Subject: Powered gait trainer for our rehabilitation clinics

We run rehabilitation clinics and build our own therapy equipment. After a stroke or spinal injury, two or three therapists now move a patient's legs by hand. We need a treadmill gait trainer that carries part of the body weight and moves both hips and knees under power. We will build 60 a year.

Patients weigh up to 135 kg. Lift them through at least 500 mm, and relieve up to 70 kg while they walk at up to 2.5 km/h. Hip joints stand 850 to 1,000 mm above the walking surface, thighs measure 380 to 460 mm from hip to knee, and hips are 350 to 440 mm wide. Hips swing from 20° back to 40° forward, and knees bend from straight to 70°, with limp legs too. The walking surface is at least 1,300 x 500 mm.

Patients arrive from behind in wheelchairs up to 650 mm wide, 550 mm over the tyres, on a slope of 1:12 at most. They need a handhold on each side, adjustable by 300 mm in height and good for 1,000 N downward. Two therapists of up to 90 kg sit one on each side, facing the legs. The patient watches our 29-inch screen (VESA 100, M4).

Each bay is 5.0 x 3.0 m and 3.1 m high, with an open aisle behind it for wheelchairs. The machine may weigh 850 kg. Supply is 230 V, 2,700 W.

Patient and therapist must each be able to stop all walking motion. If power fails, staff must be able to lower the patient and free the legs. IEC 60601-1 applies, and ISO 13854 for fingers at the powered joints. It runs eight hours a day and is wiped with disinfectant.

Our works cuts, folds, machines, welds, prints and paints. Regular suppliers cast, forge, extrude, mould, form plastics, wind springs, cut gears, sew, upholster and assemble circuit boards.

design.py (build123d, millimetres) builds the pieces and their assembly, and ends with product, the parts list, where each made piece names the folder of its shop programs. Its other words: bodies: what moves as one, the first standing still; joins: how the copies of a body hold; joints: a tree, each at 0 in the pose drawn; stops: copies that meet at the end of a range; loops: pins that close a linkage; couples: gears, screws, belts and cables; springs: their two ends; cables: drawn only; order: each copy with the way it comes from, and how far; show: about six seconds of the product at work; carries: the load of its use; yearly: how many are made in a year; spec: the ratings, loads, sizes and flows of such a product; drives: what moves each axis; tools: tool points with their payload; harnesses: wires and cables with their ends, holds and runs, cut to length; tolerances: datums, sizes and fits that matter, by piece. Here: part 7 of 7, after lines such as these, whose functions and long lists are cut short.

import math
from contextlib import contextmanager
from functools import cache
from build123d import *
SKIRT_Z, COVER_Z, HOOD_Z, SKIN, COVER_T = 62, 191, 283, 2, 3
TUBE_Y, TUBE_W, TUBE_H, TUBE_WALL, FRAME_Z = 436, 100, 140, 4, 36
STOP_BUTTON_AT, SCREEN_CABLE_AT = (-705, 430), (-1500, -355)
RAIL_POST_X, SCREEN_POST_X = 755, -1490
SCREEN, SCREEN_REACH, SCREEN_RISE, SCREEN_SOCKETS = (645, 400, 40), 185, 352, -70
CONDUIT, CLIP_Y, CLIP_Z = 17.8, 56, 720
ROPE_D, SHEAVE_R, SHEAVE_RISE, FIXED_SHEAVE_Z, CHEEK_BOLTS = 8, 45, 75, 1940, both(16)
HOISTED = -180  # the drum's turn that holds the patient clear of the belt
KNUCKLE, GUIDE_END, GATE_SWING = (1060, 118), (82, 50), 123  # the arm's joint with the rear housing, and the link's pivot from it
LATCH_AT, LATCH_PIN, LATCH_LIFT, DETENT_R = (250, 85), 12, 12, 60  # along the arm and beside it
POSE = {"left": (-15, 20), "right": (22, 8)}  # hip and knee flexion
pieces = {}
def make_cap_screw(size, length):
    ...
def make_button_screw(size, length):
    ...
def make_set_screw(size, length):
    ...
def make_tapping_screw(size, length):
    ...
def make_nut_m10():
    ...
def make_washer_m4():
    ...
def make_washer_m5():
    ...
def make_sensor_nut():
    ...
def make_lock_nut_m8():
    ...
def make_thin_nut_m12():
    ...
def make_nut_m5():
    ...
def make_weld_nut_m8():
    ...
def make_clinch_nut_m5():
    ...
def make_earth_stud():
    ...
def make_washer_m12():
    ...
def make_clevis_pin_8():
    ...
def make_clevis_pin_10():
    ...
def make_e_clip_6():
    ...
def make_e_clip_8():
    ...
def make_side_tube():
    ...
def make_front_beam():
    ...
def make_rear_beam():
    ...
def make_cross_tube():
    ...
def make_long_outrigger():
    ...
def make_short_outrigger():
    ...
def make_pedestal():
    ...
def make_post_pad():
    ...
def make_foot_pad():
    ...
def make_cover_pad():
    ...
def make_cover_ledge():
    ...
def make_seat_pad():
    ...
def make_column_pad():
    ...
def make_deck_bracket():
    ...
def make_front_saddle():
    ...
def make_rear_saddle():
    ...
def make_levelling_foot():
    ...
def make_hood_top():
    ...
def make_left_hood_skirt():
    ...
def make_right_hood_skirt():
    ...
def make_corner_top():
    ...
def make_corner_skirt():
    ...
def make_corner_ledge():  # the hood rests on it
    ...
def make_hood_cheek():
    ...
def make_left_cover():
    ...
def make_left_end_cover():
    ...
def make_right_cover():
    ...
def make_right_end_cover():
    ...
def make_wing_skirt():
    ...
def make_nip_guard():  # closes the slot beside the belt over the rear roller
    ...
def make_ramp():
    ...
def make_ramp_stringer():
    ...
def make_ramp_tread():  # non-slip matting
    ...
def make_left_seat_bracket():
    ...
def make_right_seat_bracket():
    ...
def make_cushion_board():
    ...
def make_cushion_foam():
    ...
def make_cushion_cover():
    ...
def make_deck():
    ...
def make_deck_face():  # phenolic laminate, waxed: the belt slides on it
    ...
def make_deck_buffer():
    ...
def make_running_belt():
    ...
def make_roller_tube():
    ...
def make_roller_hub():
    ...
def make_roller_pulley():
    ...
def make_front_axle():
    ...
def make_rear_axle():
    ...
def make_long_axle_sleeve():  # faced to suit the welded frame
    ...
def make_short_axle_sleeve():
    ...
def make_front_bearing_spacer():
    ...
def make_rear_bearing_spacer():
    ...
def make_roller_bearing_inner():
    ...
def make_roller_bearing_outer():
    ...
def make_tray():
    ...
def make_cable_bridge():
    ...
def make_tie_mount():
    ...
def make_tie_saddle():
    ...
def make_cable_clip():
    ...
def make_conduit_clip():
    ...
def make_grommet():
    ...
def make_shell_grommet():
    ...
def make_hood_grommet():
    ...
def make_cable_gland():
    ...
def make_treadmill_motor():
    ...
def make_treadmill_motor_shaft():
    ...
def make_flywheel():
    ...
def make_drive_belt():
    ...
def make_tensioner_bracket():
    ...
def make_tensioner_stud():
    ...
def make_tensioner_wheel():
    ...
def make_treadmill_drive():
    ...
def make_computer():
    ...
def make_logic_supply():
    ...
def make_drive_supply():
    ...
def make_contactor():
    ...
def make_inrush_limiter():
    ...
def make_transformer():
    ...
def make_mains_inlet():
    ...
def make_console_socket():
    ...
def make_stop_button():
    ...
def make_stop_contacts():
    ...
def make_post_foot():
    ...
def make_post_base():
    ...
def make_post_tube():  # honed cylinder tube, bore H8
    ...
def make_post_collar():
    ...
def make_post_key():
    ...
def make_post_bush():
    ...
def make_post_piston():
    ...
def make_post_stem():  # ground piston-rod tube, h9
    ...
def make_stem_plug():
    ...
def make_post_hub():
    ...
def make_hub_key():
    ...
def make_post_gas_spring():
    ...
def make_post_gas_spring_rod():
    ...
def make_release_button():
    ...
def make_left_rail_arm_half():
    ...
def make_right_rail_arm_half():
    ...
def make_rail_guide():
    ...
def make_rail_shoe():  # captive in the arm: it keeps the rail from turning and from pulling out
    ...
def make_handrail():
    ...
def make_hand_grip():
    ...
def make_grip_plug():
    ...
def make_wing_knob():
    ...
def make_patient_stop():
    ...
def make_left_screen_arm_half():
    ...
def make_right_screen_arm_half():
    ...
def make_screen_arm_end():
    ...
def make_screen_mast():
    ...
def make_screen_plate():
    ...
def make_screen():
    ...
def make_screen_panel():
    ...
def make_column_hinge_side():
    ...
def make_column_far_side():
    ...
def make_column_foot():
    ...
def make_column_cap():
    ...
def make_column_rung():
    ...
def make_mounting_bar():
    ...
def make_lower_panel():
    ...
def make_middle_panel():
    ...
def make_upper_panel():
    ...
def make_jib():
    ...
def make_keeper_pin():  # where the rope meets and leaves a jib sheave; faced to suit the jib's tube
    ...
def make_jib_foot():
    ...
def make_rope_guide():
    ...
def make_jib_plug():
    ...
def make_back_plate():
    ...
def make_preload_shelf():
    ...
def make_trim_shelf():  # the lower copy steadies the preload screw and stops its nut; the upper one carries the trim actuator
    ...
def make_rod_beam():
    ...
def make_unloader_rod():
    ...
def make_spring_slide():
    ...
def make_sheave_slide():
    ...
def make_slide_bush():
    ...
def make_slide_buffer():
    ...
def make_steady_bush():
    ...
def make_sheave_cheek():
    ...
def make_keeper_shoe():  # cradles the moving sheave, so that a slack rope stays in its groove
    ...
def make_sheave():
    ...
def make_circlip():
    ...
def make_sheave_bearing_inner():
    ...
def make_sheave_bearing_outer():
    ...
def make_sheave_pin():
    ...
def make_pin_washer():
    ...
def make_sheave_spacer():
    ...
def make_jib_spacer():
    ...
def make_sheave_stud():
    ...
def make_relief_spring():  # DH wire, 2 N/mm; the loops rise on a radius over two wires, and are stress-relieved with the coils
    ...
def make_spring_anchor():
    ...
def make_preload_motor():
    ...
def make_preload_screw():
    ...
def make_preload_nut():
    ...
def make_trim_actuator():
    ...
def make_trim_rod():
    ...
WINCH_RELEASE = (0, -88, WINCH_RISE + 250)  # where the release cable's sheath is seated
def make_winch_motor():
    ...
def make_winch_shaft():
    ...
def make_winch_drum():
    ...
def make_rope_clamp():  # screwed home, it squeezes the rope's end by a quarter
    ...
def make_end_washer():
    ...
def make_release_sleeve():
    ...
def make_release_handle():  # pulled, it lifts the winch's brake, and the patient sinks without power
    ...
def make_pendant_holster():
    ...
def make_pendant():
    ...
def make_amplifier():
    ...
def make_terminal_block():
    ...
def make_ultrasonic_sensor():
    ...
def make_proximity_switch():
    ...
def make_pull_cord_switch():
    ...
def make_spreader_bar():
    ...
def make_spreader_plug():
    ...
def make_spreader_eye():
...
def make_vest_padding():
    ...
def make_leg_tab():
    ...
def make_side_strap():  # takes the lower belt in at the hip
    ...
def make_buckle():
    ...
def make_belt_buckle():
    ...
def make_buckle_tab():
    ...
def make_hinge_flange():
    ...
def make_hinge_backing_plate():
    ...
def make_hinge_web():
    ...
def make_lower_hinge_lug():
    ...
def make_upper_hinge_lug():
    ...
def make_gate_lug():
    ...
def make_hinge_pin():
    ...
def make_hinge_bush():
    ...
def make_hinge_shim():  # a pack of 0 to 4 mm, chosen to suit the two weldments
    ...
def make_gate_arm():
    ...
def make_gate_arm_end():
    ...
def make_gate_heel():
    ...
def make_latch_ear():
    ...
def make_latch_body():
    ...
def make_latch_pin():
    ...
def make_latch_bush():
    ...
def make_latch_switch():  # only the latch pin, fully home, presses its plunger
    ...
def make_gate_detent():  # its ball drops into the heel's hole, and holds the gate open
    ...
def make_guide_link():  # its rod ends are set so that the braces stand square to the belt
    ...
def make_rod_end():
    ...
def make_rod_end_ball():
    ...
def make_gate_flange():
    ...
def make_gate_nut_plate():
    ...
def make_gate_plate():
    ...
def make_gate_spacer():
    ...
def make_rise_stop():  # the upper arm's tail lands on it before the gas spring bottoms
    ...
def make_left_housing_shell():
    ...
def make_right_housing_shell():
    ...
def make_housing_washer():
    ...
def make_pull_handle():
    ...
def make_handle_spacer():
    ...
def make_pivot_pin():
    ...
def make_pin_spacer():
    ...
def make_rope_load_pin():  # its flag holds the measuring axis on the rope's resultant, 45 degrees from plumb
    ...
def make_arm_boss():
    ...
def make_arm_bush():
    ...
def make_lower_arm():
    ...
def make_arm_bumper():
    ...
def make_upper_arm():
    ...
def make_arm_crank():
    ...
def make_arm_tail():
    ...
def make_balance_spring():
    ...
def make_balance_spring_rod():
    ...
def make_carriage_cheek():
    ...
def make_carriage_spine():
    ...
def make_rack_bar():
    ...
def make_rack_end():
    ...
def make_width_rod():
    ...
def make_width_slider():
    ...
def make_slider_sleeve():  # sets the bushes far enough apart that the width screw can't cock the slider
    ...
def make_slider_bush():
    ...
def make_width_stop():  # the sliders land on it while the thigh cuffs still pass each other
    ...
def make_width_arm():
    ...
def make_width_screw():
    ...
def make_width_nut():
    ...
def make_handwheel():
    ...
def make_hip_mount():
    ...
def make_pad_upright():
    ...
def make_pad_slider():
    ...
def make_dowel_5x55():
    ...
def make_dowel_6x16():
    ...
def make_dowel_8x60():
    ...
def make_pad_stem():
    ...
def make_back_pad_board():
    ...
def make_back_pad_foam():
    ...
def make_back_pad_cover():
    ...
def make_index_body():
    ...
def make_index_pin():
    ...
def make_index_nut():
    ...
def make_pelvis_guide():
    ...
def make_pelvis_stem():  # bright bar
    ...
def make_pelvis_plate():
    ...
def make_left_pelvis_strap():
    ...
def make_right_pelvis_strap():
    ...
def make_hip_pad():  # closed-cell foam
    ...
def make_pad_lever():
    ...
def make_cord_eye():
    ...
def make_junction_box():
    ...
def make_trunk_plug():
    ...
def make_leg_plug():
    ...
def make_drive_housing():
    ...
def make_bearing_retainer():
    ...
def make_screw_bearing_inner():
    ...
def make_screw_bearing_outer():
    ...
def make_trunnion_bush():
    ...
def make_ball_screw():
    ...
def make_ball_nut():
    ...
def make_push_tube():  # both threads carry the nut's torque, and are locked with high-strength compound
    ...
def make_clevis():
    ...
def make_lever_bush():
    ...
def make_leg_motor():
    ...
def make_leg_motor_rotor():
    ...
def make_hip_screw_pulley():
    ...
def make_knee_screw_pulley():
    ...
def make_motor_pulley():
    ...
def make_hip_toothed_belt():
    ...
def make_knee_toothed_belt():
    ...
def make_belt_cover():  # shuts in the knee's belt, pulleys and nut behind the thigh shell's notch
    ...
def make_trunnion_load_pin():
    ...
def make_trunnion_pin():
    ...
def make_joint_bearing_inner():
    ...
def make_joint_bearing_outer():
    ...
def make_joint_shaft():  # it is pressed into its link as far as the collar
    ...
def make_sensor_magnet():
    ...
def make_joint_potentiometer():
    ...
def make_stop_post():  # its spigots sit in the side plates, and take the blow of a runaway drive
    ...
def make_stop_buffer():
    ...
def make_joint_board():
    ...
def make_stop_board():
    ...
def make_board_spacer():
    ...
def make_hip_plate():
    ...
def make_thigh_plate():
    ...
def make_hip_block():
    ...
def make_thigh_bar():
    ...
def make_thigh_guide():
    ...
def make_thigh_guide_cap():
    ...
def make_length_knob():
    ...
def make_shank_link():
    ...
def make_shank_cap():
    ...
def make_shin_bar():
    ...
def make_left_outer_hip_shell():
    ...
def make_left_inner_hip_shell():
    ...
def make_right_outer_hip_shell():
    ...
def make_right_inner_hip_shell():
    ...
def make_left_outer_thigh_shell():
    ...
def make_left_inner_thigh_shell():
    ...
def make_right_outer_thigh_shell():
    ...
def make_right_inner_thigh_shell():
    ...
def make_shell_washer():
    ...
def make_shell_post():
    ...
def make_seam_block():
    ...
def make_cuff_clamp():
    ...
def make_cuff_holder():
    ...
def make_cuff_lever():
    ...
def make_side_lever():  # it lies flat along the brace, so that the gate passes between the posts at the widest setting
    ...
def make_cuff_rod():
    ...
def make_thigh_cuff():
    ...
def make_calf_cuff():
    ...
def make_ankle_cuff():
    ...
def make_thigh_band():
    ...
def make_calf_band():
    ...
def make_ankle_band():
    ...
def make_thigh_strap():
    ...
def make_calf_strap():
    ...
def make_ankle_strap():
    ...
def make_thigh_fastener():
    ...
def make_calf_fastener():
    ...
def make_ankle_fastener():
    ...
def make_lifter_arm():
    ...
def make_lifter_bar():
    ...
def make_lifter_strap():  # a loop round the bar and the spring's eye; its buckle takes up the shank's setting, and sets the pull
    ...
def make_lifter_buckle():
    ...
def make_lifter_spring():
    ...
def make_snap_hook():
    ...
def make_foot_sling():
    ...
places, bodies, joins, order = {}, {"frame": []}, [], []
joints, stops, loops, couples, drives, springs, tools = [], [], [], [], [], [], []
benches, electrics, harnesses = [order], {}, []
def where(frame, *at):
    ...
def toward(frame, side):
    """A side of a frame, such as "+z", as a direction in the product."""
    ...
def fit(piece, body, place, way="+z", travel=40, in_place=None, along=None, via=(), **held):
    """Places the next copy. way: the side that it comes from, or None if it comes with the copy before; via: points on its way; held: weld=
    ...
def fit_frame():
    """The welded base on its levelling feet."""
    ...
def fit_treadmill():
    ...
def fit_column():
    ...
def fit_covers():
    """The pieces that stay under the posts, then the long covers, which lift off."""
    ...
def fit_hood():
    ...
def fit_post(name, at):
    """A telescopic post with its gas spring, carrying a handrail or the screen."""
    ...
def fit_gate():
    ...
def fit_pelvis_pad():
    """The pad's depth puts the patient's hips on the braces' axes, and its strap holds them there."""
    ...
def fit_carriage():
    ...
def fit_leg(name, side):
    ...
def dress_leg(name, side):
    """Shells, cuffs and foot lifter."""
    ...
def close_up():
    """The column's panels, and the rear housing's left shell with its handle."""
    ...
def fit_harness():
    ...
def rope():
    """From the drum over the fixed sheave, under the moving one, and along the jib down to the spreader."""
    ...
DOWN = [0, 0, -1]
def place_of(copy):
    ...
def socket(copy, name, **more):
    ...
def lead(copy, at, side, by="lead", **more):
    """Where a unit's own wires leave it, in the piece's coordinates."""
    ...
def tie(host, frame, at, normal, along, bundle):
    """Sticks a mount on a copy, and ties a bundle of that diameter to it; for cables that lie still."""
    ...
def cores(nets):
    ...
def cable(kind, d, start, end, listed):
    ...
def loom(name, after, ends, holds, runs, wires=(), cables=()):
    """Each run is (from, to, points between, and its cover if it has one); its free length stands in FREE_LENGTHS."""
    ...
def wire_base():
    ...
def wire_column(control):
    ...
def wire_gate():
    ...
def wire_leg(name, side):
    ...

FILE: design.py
def wire_screen():
    x, y = SCREEN_CABLE_AT
    fit("Hood grommet", "frame", Pos(x, y, HOOD_Z), travel=12, snap="Corner top-1")
    screen, clip = place_of("Screen-1"), fit("Conduit clip", "frame", Pos(SCREEN_POST_X, -TUBE_Y, CLIP_Z), "+y", glue="Post tube-3")
    last = tie("Screen-1", screen, (100, 10 - SCREEN[1] / 2, SCREEN[2] - 16), "-z", "-y", 18)
    ends = {"picture": socket("Computer-1", "picture"), "supply": socket("Computer-1", "screen"),
            **{name: lead("Screen-1", (along, SCREEN_SOCKETS, 12), "-y", by, row=toward(screen, "+x"), after=last["tie"]) for name, along,
               by in (("input", 85, "HDMI"), ("jack", 115, "barrel"))}}
    holds = {"y1": {"at": [-1445, -200, 225], "along": [0, -1, 0]}, "y2": {**last, "after": last["tie"]},
             "post": {"by": clip, "at": [SCREEN_POST_X, CLIP_Y - TUBE_Y, CLIP_Z], "along": [0, 0, 1], "after": last["tie"]}}
    loom("Screen", "Pull handle-1", ends, holds,
         [("picture", "y1"), ("supply", "y1"), ("y1", "post", (x + 15, y + 45, 215), (x, y, HOOD_Z), "conduit 13"),
          ("post", "y2", (-1490, -345, 835), (-1485, -205, 920), (-1480, -152, 1062), "conduit 13"), ("y2", "input"), ("y2", "jack")],
         cables=[{"kind": "HDMI cable", "d": 5.5, "from": "picture", "to": "input", "amps": 0.1},
                 cable("2x0.5 cable", 4, "supply", "jack", cores([("24V", "red", 1.7), ("GND", "black", 1.7)]))])


def pull_cord():
    """From its switch on the jib to the eye on the carriage, and on down to a black sleeve that the therapist grips."""
    eye = ["carriage", where(place_of("Cord eye-1"), 0, 0, 16), DOWN]
    sleeve_top = ["carriage", [515, 100, 880], DOWN]
    return [{"d": 5, "finish": "#e9c9c9 plastic", "through": [["frame", where(place_of("Pull-cord switch-1"), 0, 0, -34), DOWN], eye]},
            {"d": 5, "finish": "#e9c9c9 plastic", "through": [eye, ["carriage", [440, 100, 1300], DOWN], ["carriage", [545, 95, 1067], DOWN], sleeve_top]},
            {"d": 14, "finish": "black rubber", "through": [sleeve_top, ["carriage", [535, 100, 570], [0.2, 0, -1]], ["carriage", [630, 100, 440], [0.6, 0, -0.8]]]}]


def release_cable():
    """From the red handle to the release lever of the winch's brake."""
    sleeve_end, winch = place_of("Release sleeve-1"), place_of("Winch motor-1")
    return {"d": 5, "finish": "black plastic", "through": [["frame", where(sleeve_end, 0, 0, -45), toward(sleeve_end, "-z")],
                                                           ["frame", where(winch * Pos(*WINCH_RELEASE), 0, 0, 640), DOWN], ["frame", where(winch, *WINCH_RELEASE), DOWN]]}

FREE_LENGTHS = {
    "Mains": [70, 280, 305, 195, 160, 145, 155, 145, 245, 165, 295, 310, 125, 65, 215], "Frame earth": [185], "Hood earth": [400], "Treadmill motor": [300], "Treadmill encoder": [290],
    "Console": [195],
    "Control": [225, 385, 200, 260, 180, 220, 200, 150, 210, 135, 180, 175, 140, 185, 180, 195, 115, 215, 135, 240, 250, 140, 115, 370, 225, 240, 200, 430, 543, 583, 600, 100, 115,
                205, 270],
    "Preload supply": [100], "Trim supply": [110], "Winch supply": [125], "Preload motor": [190], "Trim motor": [265, 302, 312, 310], "Winch motor": [135],
    "Preload encoder": [235], "Trim encoder": [280, 342, 342, 295], "Winch encoder": [125],
    "Column sensors": [170, 190, 220, 295, 135, 185, 332, 352, 352, 312, 292, 302, 240, 1550, 905, 100, 495, 480, 290, 235, 1000],
    "Gate": [160, 150, 190, 710, 395, 225, 125, 740, 163, 650, 790, 450, 530],
    "Left hip motor": [75, 75], "Left hip load pin": [48, 110], "Left hip potentiometer": [185, 105], "Left knee motor": [65, 60], "Left knee load pin": [100, 125],
    "Left knee potentiometer": [75, 110], "Left leg": [182, 185, 530, 24.2, 70, 265, 77, 98.5, 430, 65, 115], "Right hip motor": [95, 75], "Right hip load pin": [48, 165],
    "Right hip potentiometer": [185, 115], "Right knee motor": [65, 60], "Right knee load pin": [100, 120], "Right knee potentiometer": [75, 110],
    "Right leg": [182, 185, 530, 24.2, 75, 265, 77, 98.5, 430, 65, 110], "Screen": [125, 160, 650, 825, 95, 105],
}

fit_frame()
fit_treadmill()
fit_covers()
control_loom = wire_base()
fit_column()
column_loom = wire_column(control_loom)
fit_gate()
fit_carriage()
wire_gate()
for brace in (("left", 1), ("right", -1)):
    fit_leg(*brace)
    wire_leg(*brace)
for brace in (("left", 1), ("right", -1)):
    dress_leg(*brace)
fit_pelvis_pad()
close_up()
fit_post("left", Pos(RAIL_POST_X, -TUBE_Y, COVER_Z))
fit_post("right", Pos(RAIL_POST_X, TUBE_Y, COVER_Z))
column_loom["ends"]["stop"] = lead("Patient stop-1", (0, -24, 36), "-y", "M8 4", after="@right rail", fitted_in_place=True)
fit_post("screen", Pos(SCREEN_POST_X, -TUBE_Y, HOOD_Z))
wire_screen()
fit_hood()
fit_harness()


def walk(strides):
    """Hip and knee angles through the gait cycle, with the belt running and the pelvis bobbing."""
    cycle, steps = [(25, 4), (14, 12), (-2, 5), (-15, 20), (8, 62), (28, 35)], []
    for k in range(1, strides * len(cycle) + 1):
        move = {"belt": 230 * k, "pelvis rise": (0, 1.5, 2.5)[k % 3], "unloader": (0, -6, -10)[k % 3]}
        for name, phase in (("right", 0), ("left", 3)):
            move[name + " hip"], move[name + " knee"] = (a - b for a, b in zip(cycle[(k + phase) % len(cycle)], POSE[name]))
        steps.append({"move": move, "seconds": 0.4, "steady": True})
    return steps


def copies(name, piece):
    return [place * piece for place in places[name]]


if __name__ == "__main__":
    assembly = Compound(children=[
        *copies("Side tube", make_side_tube()),  # Side tube
        *copies("Front beam", make_front_beam()),  # Front beam
        *copies("Rear beam", make_rear_beam()),  # Rear beam
        *copies("Cross tube", make_cross_tube()),  # Cross tube
        *copies("Deck bracket", make_deck_bracket()),  # Deck bracket
        *copies("Front saddle", make_front_saddle()),  # Front saddle
        *copies("Rear saddle", make_rear_saddle()),  # Rear saddle
        *copies("Cover ledge", make_cover_ledge()),  # Cover ledge
        *copies("Cover pad", make_cover_pad()),  # Cover pad
        *copies("Seat pad", make_seat_pad()),  # Seat pad
        *copies("Pedestal", make_pedestal()),  # Pedestal
        *copies("Post pad", make_post_pad()),  # Post pad
        *copies("Long outrigger", make_long_outrigger()),  # Long outrigger
        *copies("Short outrigger", make_short_outrigger()),  # Short outrigger
        *copies("Column pad", make_column_pad()),  # Column pad
        *copies("Foot pad", make_foot_pad()),  # Foot pad
        *copies("Levelling foot", make_levelling_foot()),  # Levelling foot
        *copies("Thin nut M12", make_thin_nut_m12()),  # Thin nut M12
        *copies("Deck buffer", make_deck_buffer()),  # Deck buffer
        *copies("Running belt", make_running_belt()),  # Running belt
        *copies("Deck", make_deck()),  # Deck
        *copies("Deck face", make_deck_face()),  # Deck face
        *copies("Roller tube", make_roller_tube()),  # Roller tube
        *copies("Roller pulley", make_roller_pulley()),  # Roller pulley
        *copies("Roller hub", make_roller_hub()),  # Roller hub
        *copies("Front axle", make_front_axle()),  # Front axle
        *copies("Front bearing spacer", make_front_bearing_spacer()),  # Front bearing spacer
        *copies("Roller bearing outer", make_roller_bearing_outer()),  # Roller bearing outer
        *copies("Roller bearing inner", make_roller_bearing_inner()),  # Roller bearing inner
        *copies("Short axle sleeve", make_short_axle_sleeve()),  # Short axle sleeve
        *copies("Long axle sleeve", make_long_axle_sleeve()),  # Long axle sleeve
        *copies("Rear axle", make_rear_axle()),  # Rear axle
        *copies("Rear bearing spacer", make_rear_bearing_spacer()),  # Rear bearing spacer
        *copies("Drive belt", make_drive_belt()),  # Drive belt
        *copies("Tray", make_tray()),  # Tray
        *copies("Weld nut M8", make_weld_nut_m8()),  # Weld nut M8
        *copies("Treadmill motor", make_treadmill_motor()),  # Treadmill motor
        *copies("Treadmill motor shaft", make_treadmill_motor_shaft()),  # Treadmill motor shaft
        *copies("Flywheel", make_flywheel()),  # Flywheel
        *copies("Tensioner bracket", make_tensioner_bracket()),  # Tensioner bracket
        *copies("Washer M5", make_washer_m5()),  # Washer M5
        *copies("Tensioner stud", make_tensioner_stud()),  # Tensioner stud
        *copies("Tensioner wheel", make_tensioner_wheel()),  # Tensioner wheel
        *copies("Nut M10", make_nut_m10()),  # Nut M10
        *copies("Treadmill drive", make_treadmill_drive()),  # Treadmill drive
        *copies("Computer", make_computer()),  # Computer
        *copies("Logic supply", make_logic_supply()),  # Logic supply
        *copies("Drive supply", make_drive_supply()),  # Drive supply
        *copies("Contactor", make_contactor()),  # Contactor
        *copies("Transformer", make_transformer()),  # Transformer
        *copies("Cable bridge", make_cable_bridge()),  # Cable bridge
        *copies("Board spacer", make_board_spacer()),  # Board spacer
        *copies("Stop board", make_stop_board()),  # Stop board
        *copies("Mains inlet", make_mains_inlet()),  # Mains inlet
        *copies("Inrush limiter", make_inrush_limiter()),  # Inrush limiter
        *copies("Console socket", make_console_socket()),  # Console socket
        *copies("Left end cover", make_left_end_cover()),  # Left end cover
        *copies("Right end cover", make_right_end_cover()),  # Right end cover
        *copies("Wing skirt", make_wing_skirt()),  # Wing skirt
        *copies("Corner skirt", make_corner_skirt()),  # Corner skirt
        *copies("Corner top", make_corner_top()),  # Corner top
        *copies("Corner ledge", make_corner_ledge()),  # Corner ledge
        *copies("Left cover", make_left_cover()),  # Left cover
        *copies("Nip guard", make_nip_guard()),  # Nip guard
        *copies("Stop button", make_stop_button()),  # Stop button
        *copies("Stop contacts", make_stop_contacts()),  # Stop contacts
        *copies("Right cover", make_right_cover()),  # Right cover
        *copies("Tie mount", make_tie_mount()),  # Tie mount
        *copies("Grommet", make_grommet()),  # Grommet
        *copies("Column foot", make_column_foot()),  # Column foot
        *copies("Column hinge side", make_column_hinge_side()),  # Column hinge side
        *copies("Column far side", make_column_far_side()),  # Column far side
        *copies("Hinge backing plate", make_hinge_backing_plate()),  # Hinge backing plate
        *copies("Mounting bar", make_mounting_bar()),  # Mounting bar
        *copies("Column cap", make_column_cap()),  # Column cap
        *copies("Washer M12", make_washer_m12()),  # Washer M12
        *copies("Hinge flange", make_hinge_flange()),  # Hinge flange
        *copies("Hinge web", make_hinge_web()),  # Hinge web
        *copies("Lower hinge lug", make_lower_hinge_lug()),  # Lower hinge lug
        *copies("Upper hinge lug", make_upper_hinge_lug()),  # Upper hinge lug
        *copies("Latch bush", make_latch_bush()),  # Latch bush
        *copies("Back plate", make_back_plate()),  # Back plate
        *copies("Preload shelf", make_preload_shelf()),  # Preload shelf
        *copies("Ultrasonic sensor", make_ultrasonic_sensor()),  # Ultrasonic sensor
        *copies("Sensor nut", make_sensor_nut()),  # Sensor nut
        *copies("Preload motor", make_preload_motor()),  # Preload motor
        *copies("Preload screw", make_preload_screw()),  # Preload screw
        *copies("Unloader rod", make_unloader_rod()),  # Unloader rod
        *copies("Spring slide", make_spring_slide()),  # Spring slide
        *copies("Slide bush", make_slide_bush()),  # Slide bush
        *copies("Spring anchor", make_spring_anchor()),  # Spring anchor
        *copies("Preload nut", make_preload_nut()),  # Preload nut
        *copies("Trim shelf", make_trim_shelf()),  # Trim shelf
        *copies("Steady bush", make_steady_bush()),  # Steady bush
        *copies("Trim actuator", make_trim_actuator()),  # Trim actuator
        *copies("Trim rod", make_trim_rod()),  # Trim rod
        *copies("Relief spring", make_relief_spring()),  # Relief spring
        *copies("Sheave slide", make_sheave_slide()),  # Sheave slide
        *copies("Sheave cheek", make_sheave_cheek()),  # Sheave cheek
        *copies("Keeper shoe", make_keeper_shoe()),  # Keeper shoe
        *copies("Sheave", make_sheave()),  # Sheave
        *copies("Sheave bearing outer", make_sheave_bearing_outer()),  # Sheave bearing outer
        *copies("Sheave bearing inner", make_sheave_bearing_inner()),  # Sheave bearing inner
        *copies("Circlip", make_circlip()),  # Circlip
        *copies("Sheave spacer", make_sheave_spacer()),  # Sheave spacer
        *copies("Sheave pin", make_sheave_pin()),  # Sheave pin
        *copies("Pin washer", make_pin_washer()),  # Pin washer
        *copies("Rod beam", make_rod_beam()),  # Rod beam
        *copies("Slide buffer", make_slide_buffer()),  # Slide buffer
        *copies("Sheave stud", make_sheave_stud()),  # Sheave stud
        *copies("Gate spacer", make_gate_spacer()),  # Gate spacer
        *copies("Amplifier", make_amplifier()),  # Amplifier
        *copies("Terminal block", make_terminal_block()),  # Terminal block
        *copies("Winch motor", make_winch_motor()),  # Winch motor
        *copies("Winch shaft", make_winch_shaft()),  # Winch shaft
        *copies("Winch drum", make_winch_drum()),  # Winch drum
        *copies("Rope clamp", make_rope_clamp()),  # Rope clamp
        *copies("End washer", make_end_washer()),  # End washer
        *copies("Release sleeve", make_release_sleeve()),  # Release sleeve
        *copies("Release handle", make_release_handle()),  # Release handle
        *copies("Pendant holster", make_pendant_holster()),  # Pendant holster
        *copies("Pendant", make_pendant()),  # Pendant
        *copies("Jib foot", make_jib_foot()),  # Jib foot
        *copies("Jib", make_jib()),  # Jib
        *copies("Jib spacer", make_jib_spacer()),  # Jib spacer
        *copies("Keeper pin", make_keeper_pin()),  # Keeper pin
        *copies("Rope load pin", make_rope_load_pin()),  # Rope load pin
        *copies("Rope guide", make_rope_guide()),  # Rope guide
        *copies("Pull-cord switch", make_pull_cord_switch()),  # Pull-cord switch
        *copies("Proximity switch", make_proximity_switch()),  # Proximity switch
        *copies("Jib plug", make_jib_plug()),  # Jib plug
        *copies("Cable gland", make_cable_gland()),  # Cable gland
        *copies("Gate arm", make_gate_arm()),  # Gate arm
        *copies("Gate arm end", make_gate_arm_end()),  # Gate arm end
        *copies("Latch ear", make_latch_ear()),  # Latch ear
        *copies("Gate heel", make_gate_heel()),  # Gate heel
        *copies("Hinge bush", make_hinge_bush()),  # Hinge bush
        *copies("Hinge shim", make_hinge_shim()),  # Hinge shim
        *copies("Hinge pin", make_hinge_pin()),  # Hinge pin
        *copies("Latch body", make_latch_body()),  # Latch body
        *copies("Latch pin", make_latch_pin()),  # Latch pin
        *copies("Latch switch", make_latch_switch()),  # Latch switch
        *copies("Gate detent", make_gate_detent()),  # Gate detent
        *copies("Gate flange", make_gate_flange()),  # Gate flange
        *copies("Gate lug", make_gate_lug()),  # Gate lug
        *copies("Guide link", make_guide_link()),  # Guide link
        *copies("Rod end", make_rod_end()),  # Rod end
        *copies("Rod end ball", make_rod_end_ball()),  # Rod end ball
        *copies("Gate plate", make_gate_plate()),  # Gate plate
        *copies("Gate nut plate", make_gate_nut_plate()),  # Gate nut plate
        *copies("Lower arm", make_lower_arm()),  # Lower arm
        *copies("Arm boss", make_arm_boss()),  # Arm boss
        *copies("Arm bush", make_arm_bush()),  # Arm bush
        *copies("Arm bumper", make_arm_bumper()),  # Arm bumper
        *copies("Upper arm", make_upper_arm()),  # Upper arm
        *copies("Arm crank", make_arm_crank()),  # Arm crank
        *copies("Arm tail", make_arm_tail()),  # Arm tail
        *copies("Balance spring", make_balance_spring()),  # Balance spring
        *copies("Balance spring rod", make_balance_spring_rod()),  # Balance spring rod
        *copies("Clevis pin 10", make_clevis_pin_10()),  # Clevis pin 10
        *copies("E-clip 8", make_e_clip_8()),  # E-clip 8
        *copies("Pin spacer", make_pin_spacer()),  # Pin spacer
        *copies("Rise stop", make_rise_stop()),  # Rise stop
        *copies("Tie saddle", make_tie_saddle()),  # Tie saddle
        *copies("Pivot pin", make_pivot_pin()),  # Pivot pin
        *copies("Right housing shell", make_right_housing_shell()),  # Right housing shell
        *copies("Housing washer", make_housing_washer()),  # Housing washer
        *copies("Carriage spine", make_carriage_spine()),  # Carriage spine
        *copies("Pad upright", make_pad_upright()),  # Pad upright
        *copies("Carriage cheek", make_carriage_cheek()),  # Carriage cheek
        *copies("Width nut", make_width_nut()),  # Width nut
        *copies("Junction box", make_junction_box()),  # Junction box
        *copies("Rack bar", make_rack_bar()),  # Rack bar
        *copies("Width rod", make_width_rod()),  # Width rod
        *copies("Width stop", make_width_stop()),  # Width stop
        *copies("Width slider", make_width_slider()),  # Width slider
        *copies("Slider sleeve", make_slider_sleeve()),  # Slider sleeve
        *copies("Slider bush", make_slider_bush()),  # Slider bush
        *copies("Width arm", make_width_arm()),  # Width arm
        *copies("Width screw", make_width_screw()),  # Width screw
        *copies("Handwheel", make_handwheel()),  # Handwheel
        *copies("Rack end", make_rack_end()),  # Rack end
        *copies("Pad stem", make_pad_stem()),  # Pad stem
        *copies("Back pad board", make_back_pad_board()),  # Back pad board
        *copies("Back pad foam", make_back_pad_foam()),  # Back pad foam
        *copies("Back pad cover", make_back_pad_cover()),  # Back pad cover
        *copies("Pad slider", make_pad_slider()),  # Pad slider
        *copies("Dowel 5x55", make_dowel_5x55()),  # Dowel 5x55
        *copies("Pad lever", make_pad_lever()),  # Pad lever
        *copies("Cord eye", make_cord_eye()),  # Cord eye
        *copies("Shell grommet", make_shell_grommet()),  # Shell grommet
        *copies("Trunk plug", make_trunk_plug()),  # Trunk plug
        *copies("Hip plate", make_hip_plate()),  # Hip plate
        *copies("Joint bearing outer", make_joint_bearing_outer()),  # Joint bearing outer
        *copies("Joint bearing inner", make_joint_bearing_inner()),  # Joint bearing inner
        *copies("Trunnion pin", make_trunnion_pin()),  # Trunnion pin
        *copies("Stop post", make_stop_post()),  # Stop post
        *copies("Stop buffer", make_stop_buffer()),  # Stop buffer
        *copies("Hip block", make_hip_block()),  # Hip block
        *copies("Dowel 8x60", make_dowel_8x60()),  # Dowel 8x60
        *copies("Joint board", make_joint_board()),  # Joint board
        *copies("Cable clip", make_cable_clip()),  # Cable clip
        *copies("Thigh bar", make_thigh_bar()),  # Thigh bar
        *copies("Joint shaft", make_joint_shaft()),  # Joint shaft
        *copies("Sensor magnet", make_sensor_magnet()),  # Sensor magnet
        *copies("Lever bush", make_lever_bush()),  # Lever bush
        *copies("Drive housing", make_drive_housing()),  # Drive housing
        *copies("Trunnion bush", make_trunnion_bush()),  # Trunnion bush
        *copies("Screw bearing outer", make_screw_bearing_outer()),  # Screw bearing outer
        *copies("Screw bearing inner", make_screw_bearing_inner()),  # Screw bearing inner
        *copies("Bearing retainer", make_bearing_retainer()),  # Bearing retainer
        *copies("Hip ball screw", make_ball_screw()),  # Hip ball screw
        *copies("Hip ball nut", make_ball_nut()),  # Hip ball nut
        *copies("Push tube", make_push_tube()),  # Push tube
        *copies("Clevis", make_clevis()),  # Clevis
        *copies("Leg motor", make_leg_motor()),  # Leg motor
        *copies("Leg motor rotor", make_leg_motor_rotor()),  # Leg motor rotor
        *copies("Washer M4", make_washer_m4()),  # Washer M4
        *copies("Motor pulley", make_motor_pulley()),  # Motor pulley
        *copies("Hip screw pulley", make_hip_screw_pulley()),  # Hip screw pulley
        *copies("Lock nut M8", make_lock_nut_m8()),  # Lock nut M8
        *copies("Hip toothed belt", make_hip_toothed_belt()),  # Hip toothed belt
        *copies("Clevis pin 8", make_clevis_pin_8()),  # Clevis pin 8
        *copies("E-clip 6", make_e_clip_6()),  # E-clip 6
        *copies("Trunnion load pin", make_trunnion_load_pin()),  # Trunnion load pin
        *copies("Joint potentiometer", make_joint_potentiometer()),  # Joint potentiometer
        *copies("Hip mount", make_hip_mount()),  # Hip mount
        *copies("Thigh plate", make_thigh_plate()),  # Thigh plate
        *copies("Thigh guide", make_thigh_guide()),  # Thigh guide
        *copies("Dowel 6x16", make_dowel_6x16()),  # Dowel 6x16
        *copies("Shank link", make_shank_link()),  # Shank link
        *copies("Knee ball screw", make_ball_screw()),  # Knee ball screw
        *copies("Knee ball nut", make_ball_nut()),  # Knee ball nut
        *copies("Knee screw pulley", make_knee_screw_pulley()),  # Knee screw pulley
        *copies("Knee toothed belt", make_knee_toothed_belt()),  # Knee toothed belt
        *copies("Belt cover", make_belt_cover()),  # Belt cover
        *copies("Thigh guide cap", make_thigh_guide_cap()),  # Thigh guide cap
        *copies("Length knob", make_length_knob()),  # Length knob
        *copies("Index body", make_index_body()),  # Index body
        *copies("Index pin", make_index_pin()),  # Index pin
        *copies("Shin bar", make_shin_bar()),  # Shin bar
        *copies("Shank cap", make_shank_cap()),  # Shank cap
        *copies("Index nut", make_index_nut()),  # Index nut
        *copies("Leg plug", make_leg_plug()),  # Leg plug
        *copies("Left inner hip shell", make_left_inner_hip_shell()),  # Left inner hip shell
        *copies("Hip pad", make_hip_pad()),  # Hip pad
        *copies("Shell washer", make_shell_washer()),  # Shell washer
        *copies("Left outer hip shell", make_left_outer_hip_shell()),  # Left outer hip shell
        *copies("Shell post", make_shell_post()),  # Shell post
        *copies("Left inner thigh shell", make_left_inner_thigh_shell()),  # Left inner thigh shell
        *copies("Seam block", make_seam_block()),  # Seam block
        *copies("Left outer thigh shell", make_left_outer_thigh_shell()),  # Left outer thigh shell
        *copies("Cuff clamp", make_cuff_clamp()),  # Cuff clamp
        *copies("Cuff rod", make_cuff_rod()),  # Cuff rod
        *copies("Cuff holder", make_cuff_holder()),  # Cuff holder
        *copies("Thigh cuff", make_thigh_cuff()),  # Thigh cuff
        *copies("Clinch nut M5", make_clinch_nut_m5()),  # Clinch nut M5
        *copies("Thigh band", make_thigh_band()),  # Thigh band
        *copies("Thigh strap", make_thigh_strap()),  # Thigh strap
        *copies("Thigh fastener", make_thigh_fastener()),  # Thigh fastener
        *copies("Cuff lever", make_cuff_lever()),  # Cuff lever
        *copies("Side lever", make_side_lever()),  # Side lever
        *copies("Calf cuff", make_calf_cuff()),  # Calf cuff
        *copies("Calf band", make_calf_band()),  # Calf band
        *copies("Calf strap", make_calf_strap()),  # Calf strap
        *copies("Calf fastener", make_calf_fastener()),  # Calf fastener
        *copies("Ankle cuff", make_ankle_cuff()),  # Ankle cuff
        *copies("Ankle band", make_ankle_band()),  # Ankle band
        *copies("Ankle strap", make_ankle_strap()),  # Ankle strap
        *copies("Ankle fastener", make_ankle_fastener()),  # Ankle fastener
        *copies("Lifter arm", make_lifter_arm()),  # Lifter arm
        *copies("Lifter bar", make_lifter_bar()),  # Lifter bar
        *copies("Lifter strap", make_lifter_strap()),  # Lifter strap
        *copies("Lifter buckle", make_lifter_buckle()),  # Lifter buckle
        *copies("Lifter spring", make_lifter_spring()),  # Lifter spring
        *copies("Snap hook", make_snap_hook()),  # Snap hook
        *copies("Foot sling", make_foot_sling()),  # Foot sling
        *copies("Right inner hip shell", make_right_inner_hip_shell()),  # Right inner hip shell
        *copies("Right outer hip shell", make_right_outer_hip_shell()),  # Right outer hip shell
        *copies("Right inner thigh shell", make_right_inner_thigh_shell()),  # Right inner thigh shell
        *copies("Right outer thigh shell", make_right_outer_thigh_shell()),  # Right outer thigh shell
        *copies("Pelvis guide", make_pelvis_guide()),  # Pelvis guide
        *copies("Pelvis plate", make_pelvis_plate()),  # Pelvis plate
        *copies("Pelvis stem", make_pelvis_stem()),  # Pelvis stem
        *copies("Left pelvis strap", make_left_pelvis_strap()),  # Left pelvis strap
        *copies("Right pelvis strap", make_right_pelvis_strap()),  # Right pelvis strap
        *copies("Belt buckle", make_belt_buckle()),  # Belt buckle
        *copies("Lower panel", make_lower_panel()),  # Lower panel
        *copies("Middle panel", make_middle_panel()),  # Middle panel
        *copies("Upper panel", make_upper_panel()),  # Upper panel
        *copies("Column rung", make_column_rung()),  # Column rung
        *copies("Left housing shell", make_left_housing_shell()),  # Left housing shell
        *copies("Handle spacer", make_handle_spacer()),  # Handle spacer
        *copies("Pull handle", make_pull_handle()),  # Pull handle
        *copies("Post base", make_post_base()),  # Post base
        *copies("Post tube", make_post_tube()),  # Post tube
        *copies("Post foot", make_post_foot()),  # Post foot
        *copies("Post gas spring", make_post_gas_spring()),  # Post gas spring
        *copies("Post gas spring rod", make_post_gas_spring_rod()),  # Post gas spring rod
        *copies("Post stem", make_post_stem()),  # Post stem
        *copies("Stem plug", make_stem_plug()),  # Stem plug
        *copies("Post piston", make_post_piston()),  # Post piston
        *copies("Post collar", make_post_collar()),  # Post collar
        *copies("Post bush", make_post_bush()),  # Post bush
        *copies("Post key", make_post_key()),  # Post key
        *copies("Release button", make_release_button()),  # Release button
        *copies("Left rail arm half", make_left_rail_arm_half()),  # Left rail arm half
        *copies("Rail guide", make_rail_guide()),  # Rail guide
        *copies("Rail shoe", make_rail_shoe()),  # Rail shoe
        *copies("Right rail arm half", make_right_rail_arm_half()),  # Right rail arm half
        *copies("Post hub", make_post_hub()),  # Post hub
        *copies("Hub key", make_hub_key()),  # Hub key
        *copies("Handrail", make_handrail()),  # Handrail
        *copies("Hand grip", make_hand_grip()),  # Hand grip
        *copies("Grip plug", make_grip_plug()),  # Grip plug
        *copies("Wing knob", make_wing_knob()),  # Wing knob
        *copies("Patient stop", make_patient_stop()),  # Patient stop
        *copies("Left screen arm half", make_left_screen_arm_half()),  # Left screen arm half
        *copies("Screen arm end", make_screen_arm_end()),  # Screen arm end
        *copies("Right screen arm half", make_right_screen_arm_half()),  # Right screen arm half
        *copies("Screen mast", make_screen_mast()),  # Screen mast
        *copies("Screen plate", make_screen_plate()),  # Screen plate
        *copies("Screen", make_screen()),  # Screen
        *copies("Screen panel", make_screen_panel()),  # Screen panel
        *copies("Hood grommet", make_hood_grommet()),  # Hood grommet
        *copies("Conduit clip", make_conduit_clip()),  # Conduit clip
        *copies("Hood top", make_hood_top()),  # Hood top
        *copies("Left hood skirt", make_left_hood_skirt()),  # Left hood skirt
        *copies("Right hood skirt", make_right_hood_skirt()),  # Right hood skirt
        *copies("Hood cheek", make_hood_cheek()),  # Hood cheek
        *copies("Earth stud", make_earth_stud()),  # Earth stud
        *copies("Nut M5", make_nut_m5()),  # Nut M5
        *copies("Cushion board", make_cushion_board()),  # Cushion board
        *copies("Cushion foam", make_cushion_foam()),  # Cushion foam
        *copies("Cushion cover", make_cushion_cover()),  # Cushion cover
        *copies("Left seat bracket", make_left_seat_bracket()),  # Left seat bracket
        *copies("Right seat bracket", make_right_seat_bracket()),  # Right seat bracket
        *copies("Ramp", make_ramp()),  # Ramp
        *copies("Ramp stringer", make_ramp_stringer()),  # Ramp stringer
        *copies("Ramp tread", make_ramp_tread()),  # Ramp tread
        *copies("Spreader bar", make_spreader_bar()),  # Spreader bar
        *copies("Rope eye", make_rope_eye()),  # Rope eye
        *copies("Rope thimble", make_rope_thimble()),  # Rope thimble
        *copies("Spreader eye", make_spreader_eye()),  # Spreader eye
        *copies("Spreader plug", make_spreader_plug()),  # Spreader plug
        *copies("Fork strap", make_fork_strap()),  # Fork strap
        *copies("Fork tie", make_fork_tie()),  # Fork tie
        *copies("Carabiner", make_carabiner()),  # Carabiner
        *copies("Shoulder strap A", make_shoulder_strap_a()),  # Shoulder strap A
        *copies("Shoulder strap B", make_shoulder_strap_b()),  # Shoulder strap B
        *copies("Vest", make_vest()),  # Vest
        *copies("Vest flap", make_vest_flap()),  # Vest flap
        *copies("Vest padding", make_vest_padding()),  # Vest padding
        *copies("Buckle tab", make_buckle_tab()),  # Buckle tab
        *copies("Buckle", make_buckle()),  # Buckle
        *copies("Leg strap", make_leg_strap()),  # Leg strap
        *copies("Groin pad", make_groin_pad()),  # Groin pad
        *copies("Leg tab", make_leg_tab()),  # Leg tab
        *copies("Vest belt", make_vest_belt()),  # Vest belt
        *copies("Side strap", make_side_strap()),  # Side strap
        *copies("Rope ferrule", make_rope_ferrule()),  # Rope ferrule
        *copies("Limit disc", make_limit_disc()),  # Limit disc
        *copies("Button screw M3x8", make_button_screw(3, 8)),  # Button screw M3x8
        *copies("Button screw M4x12", make_button_screw(4, 12)),  # Button screw M4x12
        *copies("Button screw M4x16", make_button_screw(4, 16)),  # Button screw M4x16
        *copies("Button screw M4x8", make_button_screw(4, 8)),  # Button screw M4x8
        *copies("Button screw M5x16", make_button_screw(5, 16)),  # Button screw M5x16
        *copies("Button screw M6x12", make_button_screw(6, 12)),  # Button screw M6x12
        *copies("Button screw M6x16", make_button_screw(6, 16)),  # Button screw M6x16
        *copies("Button screw M8x12", make_button_screw(8, 12)),  # Button screw M8x12
        *copies("Button screw M8x20", make_button_screw(8, 20)),  # Button screw M8x20
        *copies("Cap screw M10x130", make_cap_screw(10, 130)),  # Cap screw M10x130
        *copies("Cap screw M10x30", make_cap_screw(10, 30)),  # Cap screw M10x30
        *copies("Cap screw M10x35", make_cap_screw(10, 35)),  # Cap screw M10x35
        *copies("Cap screw M10x45", make_cap_screw(10, 45)),  # Cap screw M10x45
        *copies("Cap screw M12x30", make_cap_screw(12, 30)),  # Cap screw M12x30
        *copies("Cap screw M12x40", make_cap_screw(12, 40)),  # Cap screw M12x40
        *copies("Cap screw M3x12", make_cap_screw(3, 12)),  # Cap screw M3x12
        *copies("Cap screw M4x12", make_cap_screw(4, 12)),  # Cap screw M4x12
        *copies("Cap screw M4x50", make_cap_screw(4, 50)),  # Cap screw M4x50
        *copies("Cap screw M5x10", make_cap_screw(5, 10)),  # Cap screw M5x10
        *copies("Cap screw M5x14", make_cap_screw(5, 14)),  # Cap screw M5x14
        *copies("Cap screw M5x16", make_cap_screw(5, 16)),  # Cap screw M5x16
        *copies("Cap screw M5x25", make_cap_screw(5, 25)),  # Cap screw M5x25
        *copies("Cap screw M5x8", make_cap_screw(5, 8)),  # Cap screw M5x8
        *copies("Cap screw M6x16", make_cap_screw(6, 16)),  # Cap screw M6x16
        *copies("Cap screw M6x20", make_cap_screw(6, 20)),  # Cap screw M6x20
        *copies("Cap screw M6x30", make_cap_screw(6, 30)),  # Cap screw M6x30
        *copies("Cap screw M8x20", make_cap_screw(8, 20)),  # Cap screw M8x20
        *copies("Cap screw M8x25", make_cap_screw(8, 25)),  # Cap screw M8x25
        *copies("Cap screw M8x35", make_cap_screw(8, 35)),  # Cap screw M8x35
        *copies("Cap screw M8x80", make_cap_screw(8, 80)),  # Cap screw M8x80
        *copies("Set screw M10x14", make_set_screw(10, 14)),  # Set screw M10x14
        *copies("Set screw M3x5", make_set_screw(3, 5)),  # Set screw M3x5
        *copies("Set screw M6x12", make_set_screw(6, 12)),  # Set screw M6x12
        *copies("Set screw M6x20", make_set_screw(6, 20)),  # Set screw M6x20
        *copies("Set screw M8x20", make_set_screw(8, 20)),  # Set screw M8x20
        *copies("Tapping screw 3.5x13", make_tapping_screw(3.5, 13)),  # Tapping screw 3.5x13
        *copies("Tapping screw 4.2x13", make_tapping_screw(4.2, 13)),  # Tapping screw 4.2x13
        *copies("Tapping screw 4.2x16", make_tapping_screw(4.2, 16)),  # Tapping screw 4.2x16
    ])

product = {
    "name": "Lower-limb rehabilitation gait trainer",
    "yearly": 60,
    "pieces": pieces, "bodies": bodies, "joins": joins, "joints": joints, "stops": stops, "loops": loops, "couples": couples,
    "drives": drives, "tools": tools, "springs": springs, "order": order,

    # 230 V, 12 A: inlet, inrush limiter (30 A peak) and isolating transformer; through two contactors in series to the treadmill drive and the drive supply (Mains).
    # 48 V, 30 A: drive supply; through the terminal block's fuses to three amplifiers (Preload, Trim and Winch supply) and four joint boards (Gate, Left leg, Right leg).
    # The braces and the trim drive take 29 A at most; winch and preload run only while the braces rest.
    # 24 V, 6 A: logic supply; computer, screen, stop board, contactor coils, and the logic of all drives, with CAN (Control, Screen).
    # Treadmill motor, fan and encoder: treadmill drive. Winch with brake, preload and trim motors with encoders: an amplifier each, by a motor and an encoder cable.
    # Rope load pin, two ultrasonic sensors, hoist limit, drum limit and hoist pendant: the amplifiers' inputs (Column sensors).
    # Each leg motor, encoder, load pin and potentiometer: its joint board, at 48 V and 5 V.
    # Both stop buttons, the pull cord and the patient's stop lie in both of the stop board's chains. Either chain opens both of its outputs.
    # Each output has its own plug and cable to one contactor and to one of the treadmill drive's two safe stop inputs, and shares no plug with a 24 V feed.
    # The computer's contact lies ahead of the relays; it closes only if both mirror contacts show that the contactors have opened.
    # CAN: three lines at 500 kbit/s. One for each brace ends in 120 ohm at the computer and at the knee's board; the hip's board is its only stub.
    # The third runs from the treadmill drive past the computer to the amplifiers, with 120 ohm at both ends.
    # The latch switch drops the terminal block's relay: the braces lose their 48 V and the computer halts the belt, while the winch can still hoist.
    # Tray, frame and hood each have their own earth screw (Frame earth, Hood earth). The therapist's console is a separate PC, which plugs into the hood's front (Console).
    "harnesses": harnesses,
    "cables": [{"d": ROPE_D, "finish": "white plastic", "through": rope()}, release_cable(), *pull_cord()],
    # The dowel holes are reamed at assembly, with a bar through both plates' bearing seats.
    "tolerances": {"together": [["Thigh plate", "Thigh guide"], ["Hip plate", "Hip block"]]},
    "carries": [{"on": ["Deck face-1"], "newtons": 1500}, {"on": ["Cushion cover-3"], "newtons": 1000}],
    "show": [{"move": {"winch": HOISTED, "latch": LATCH_LIFT, "preload": -10}, "seconds": 2.5}, {"move": {"gate": GATE_SWING}, "seconds": 2.5}, {"move": {"gate": 0}, "seconds": 2.5},
             {"move": {"latch": 0, "pelvis rise": 12}, "seconds": 1}, {"move": {"winch": 0, "pelvis rise": 0, "preload": -20}, "seconds": 2.5}, *walk(2)],
    "spec": {"grams": 750000, "volts": 230, "watts": 2700, "mates": [["Screen plate-1", "VESA 100"]]},
}
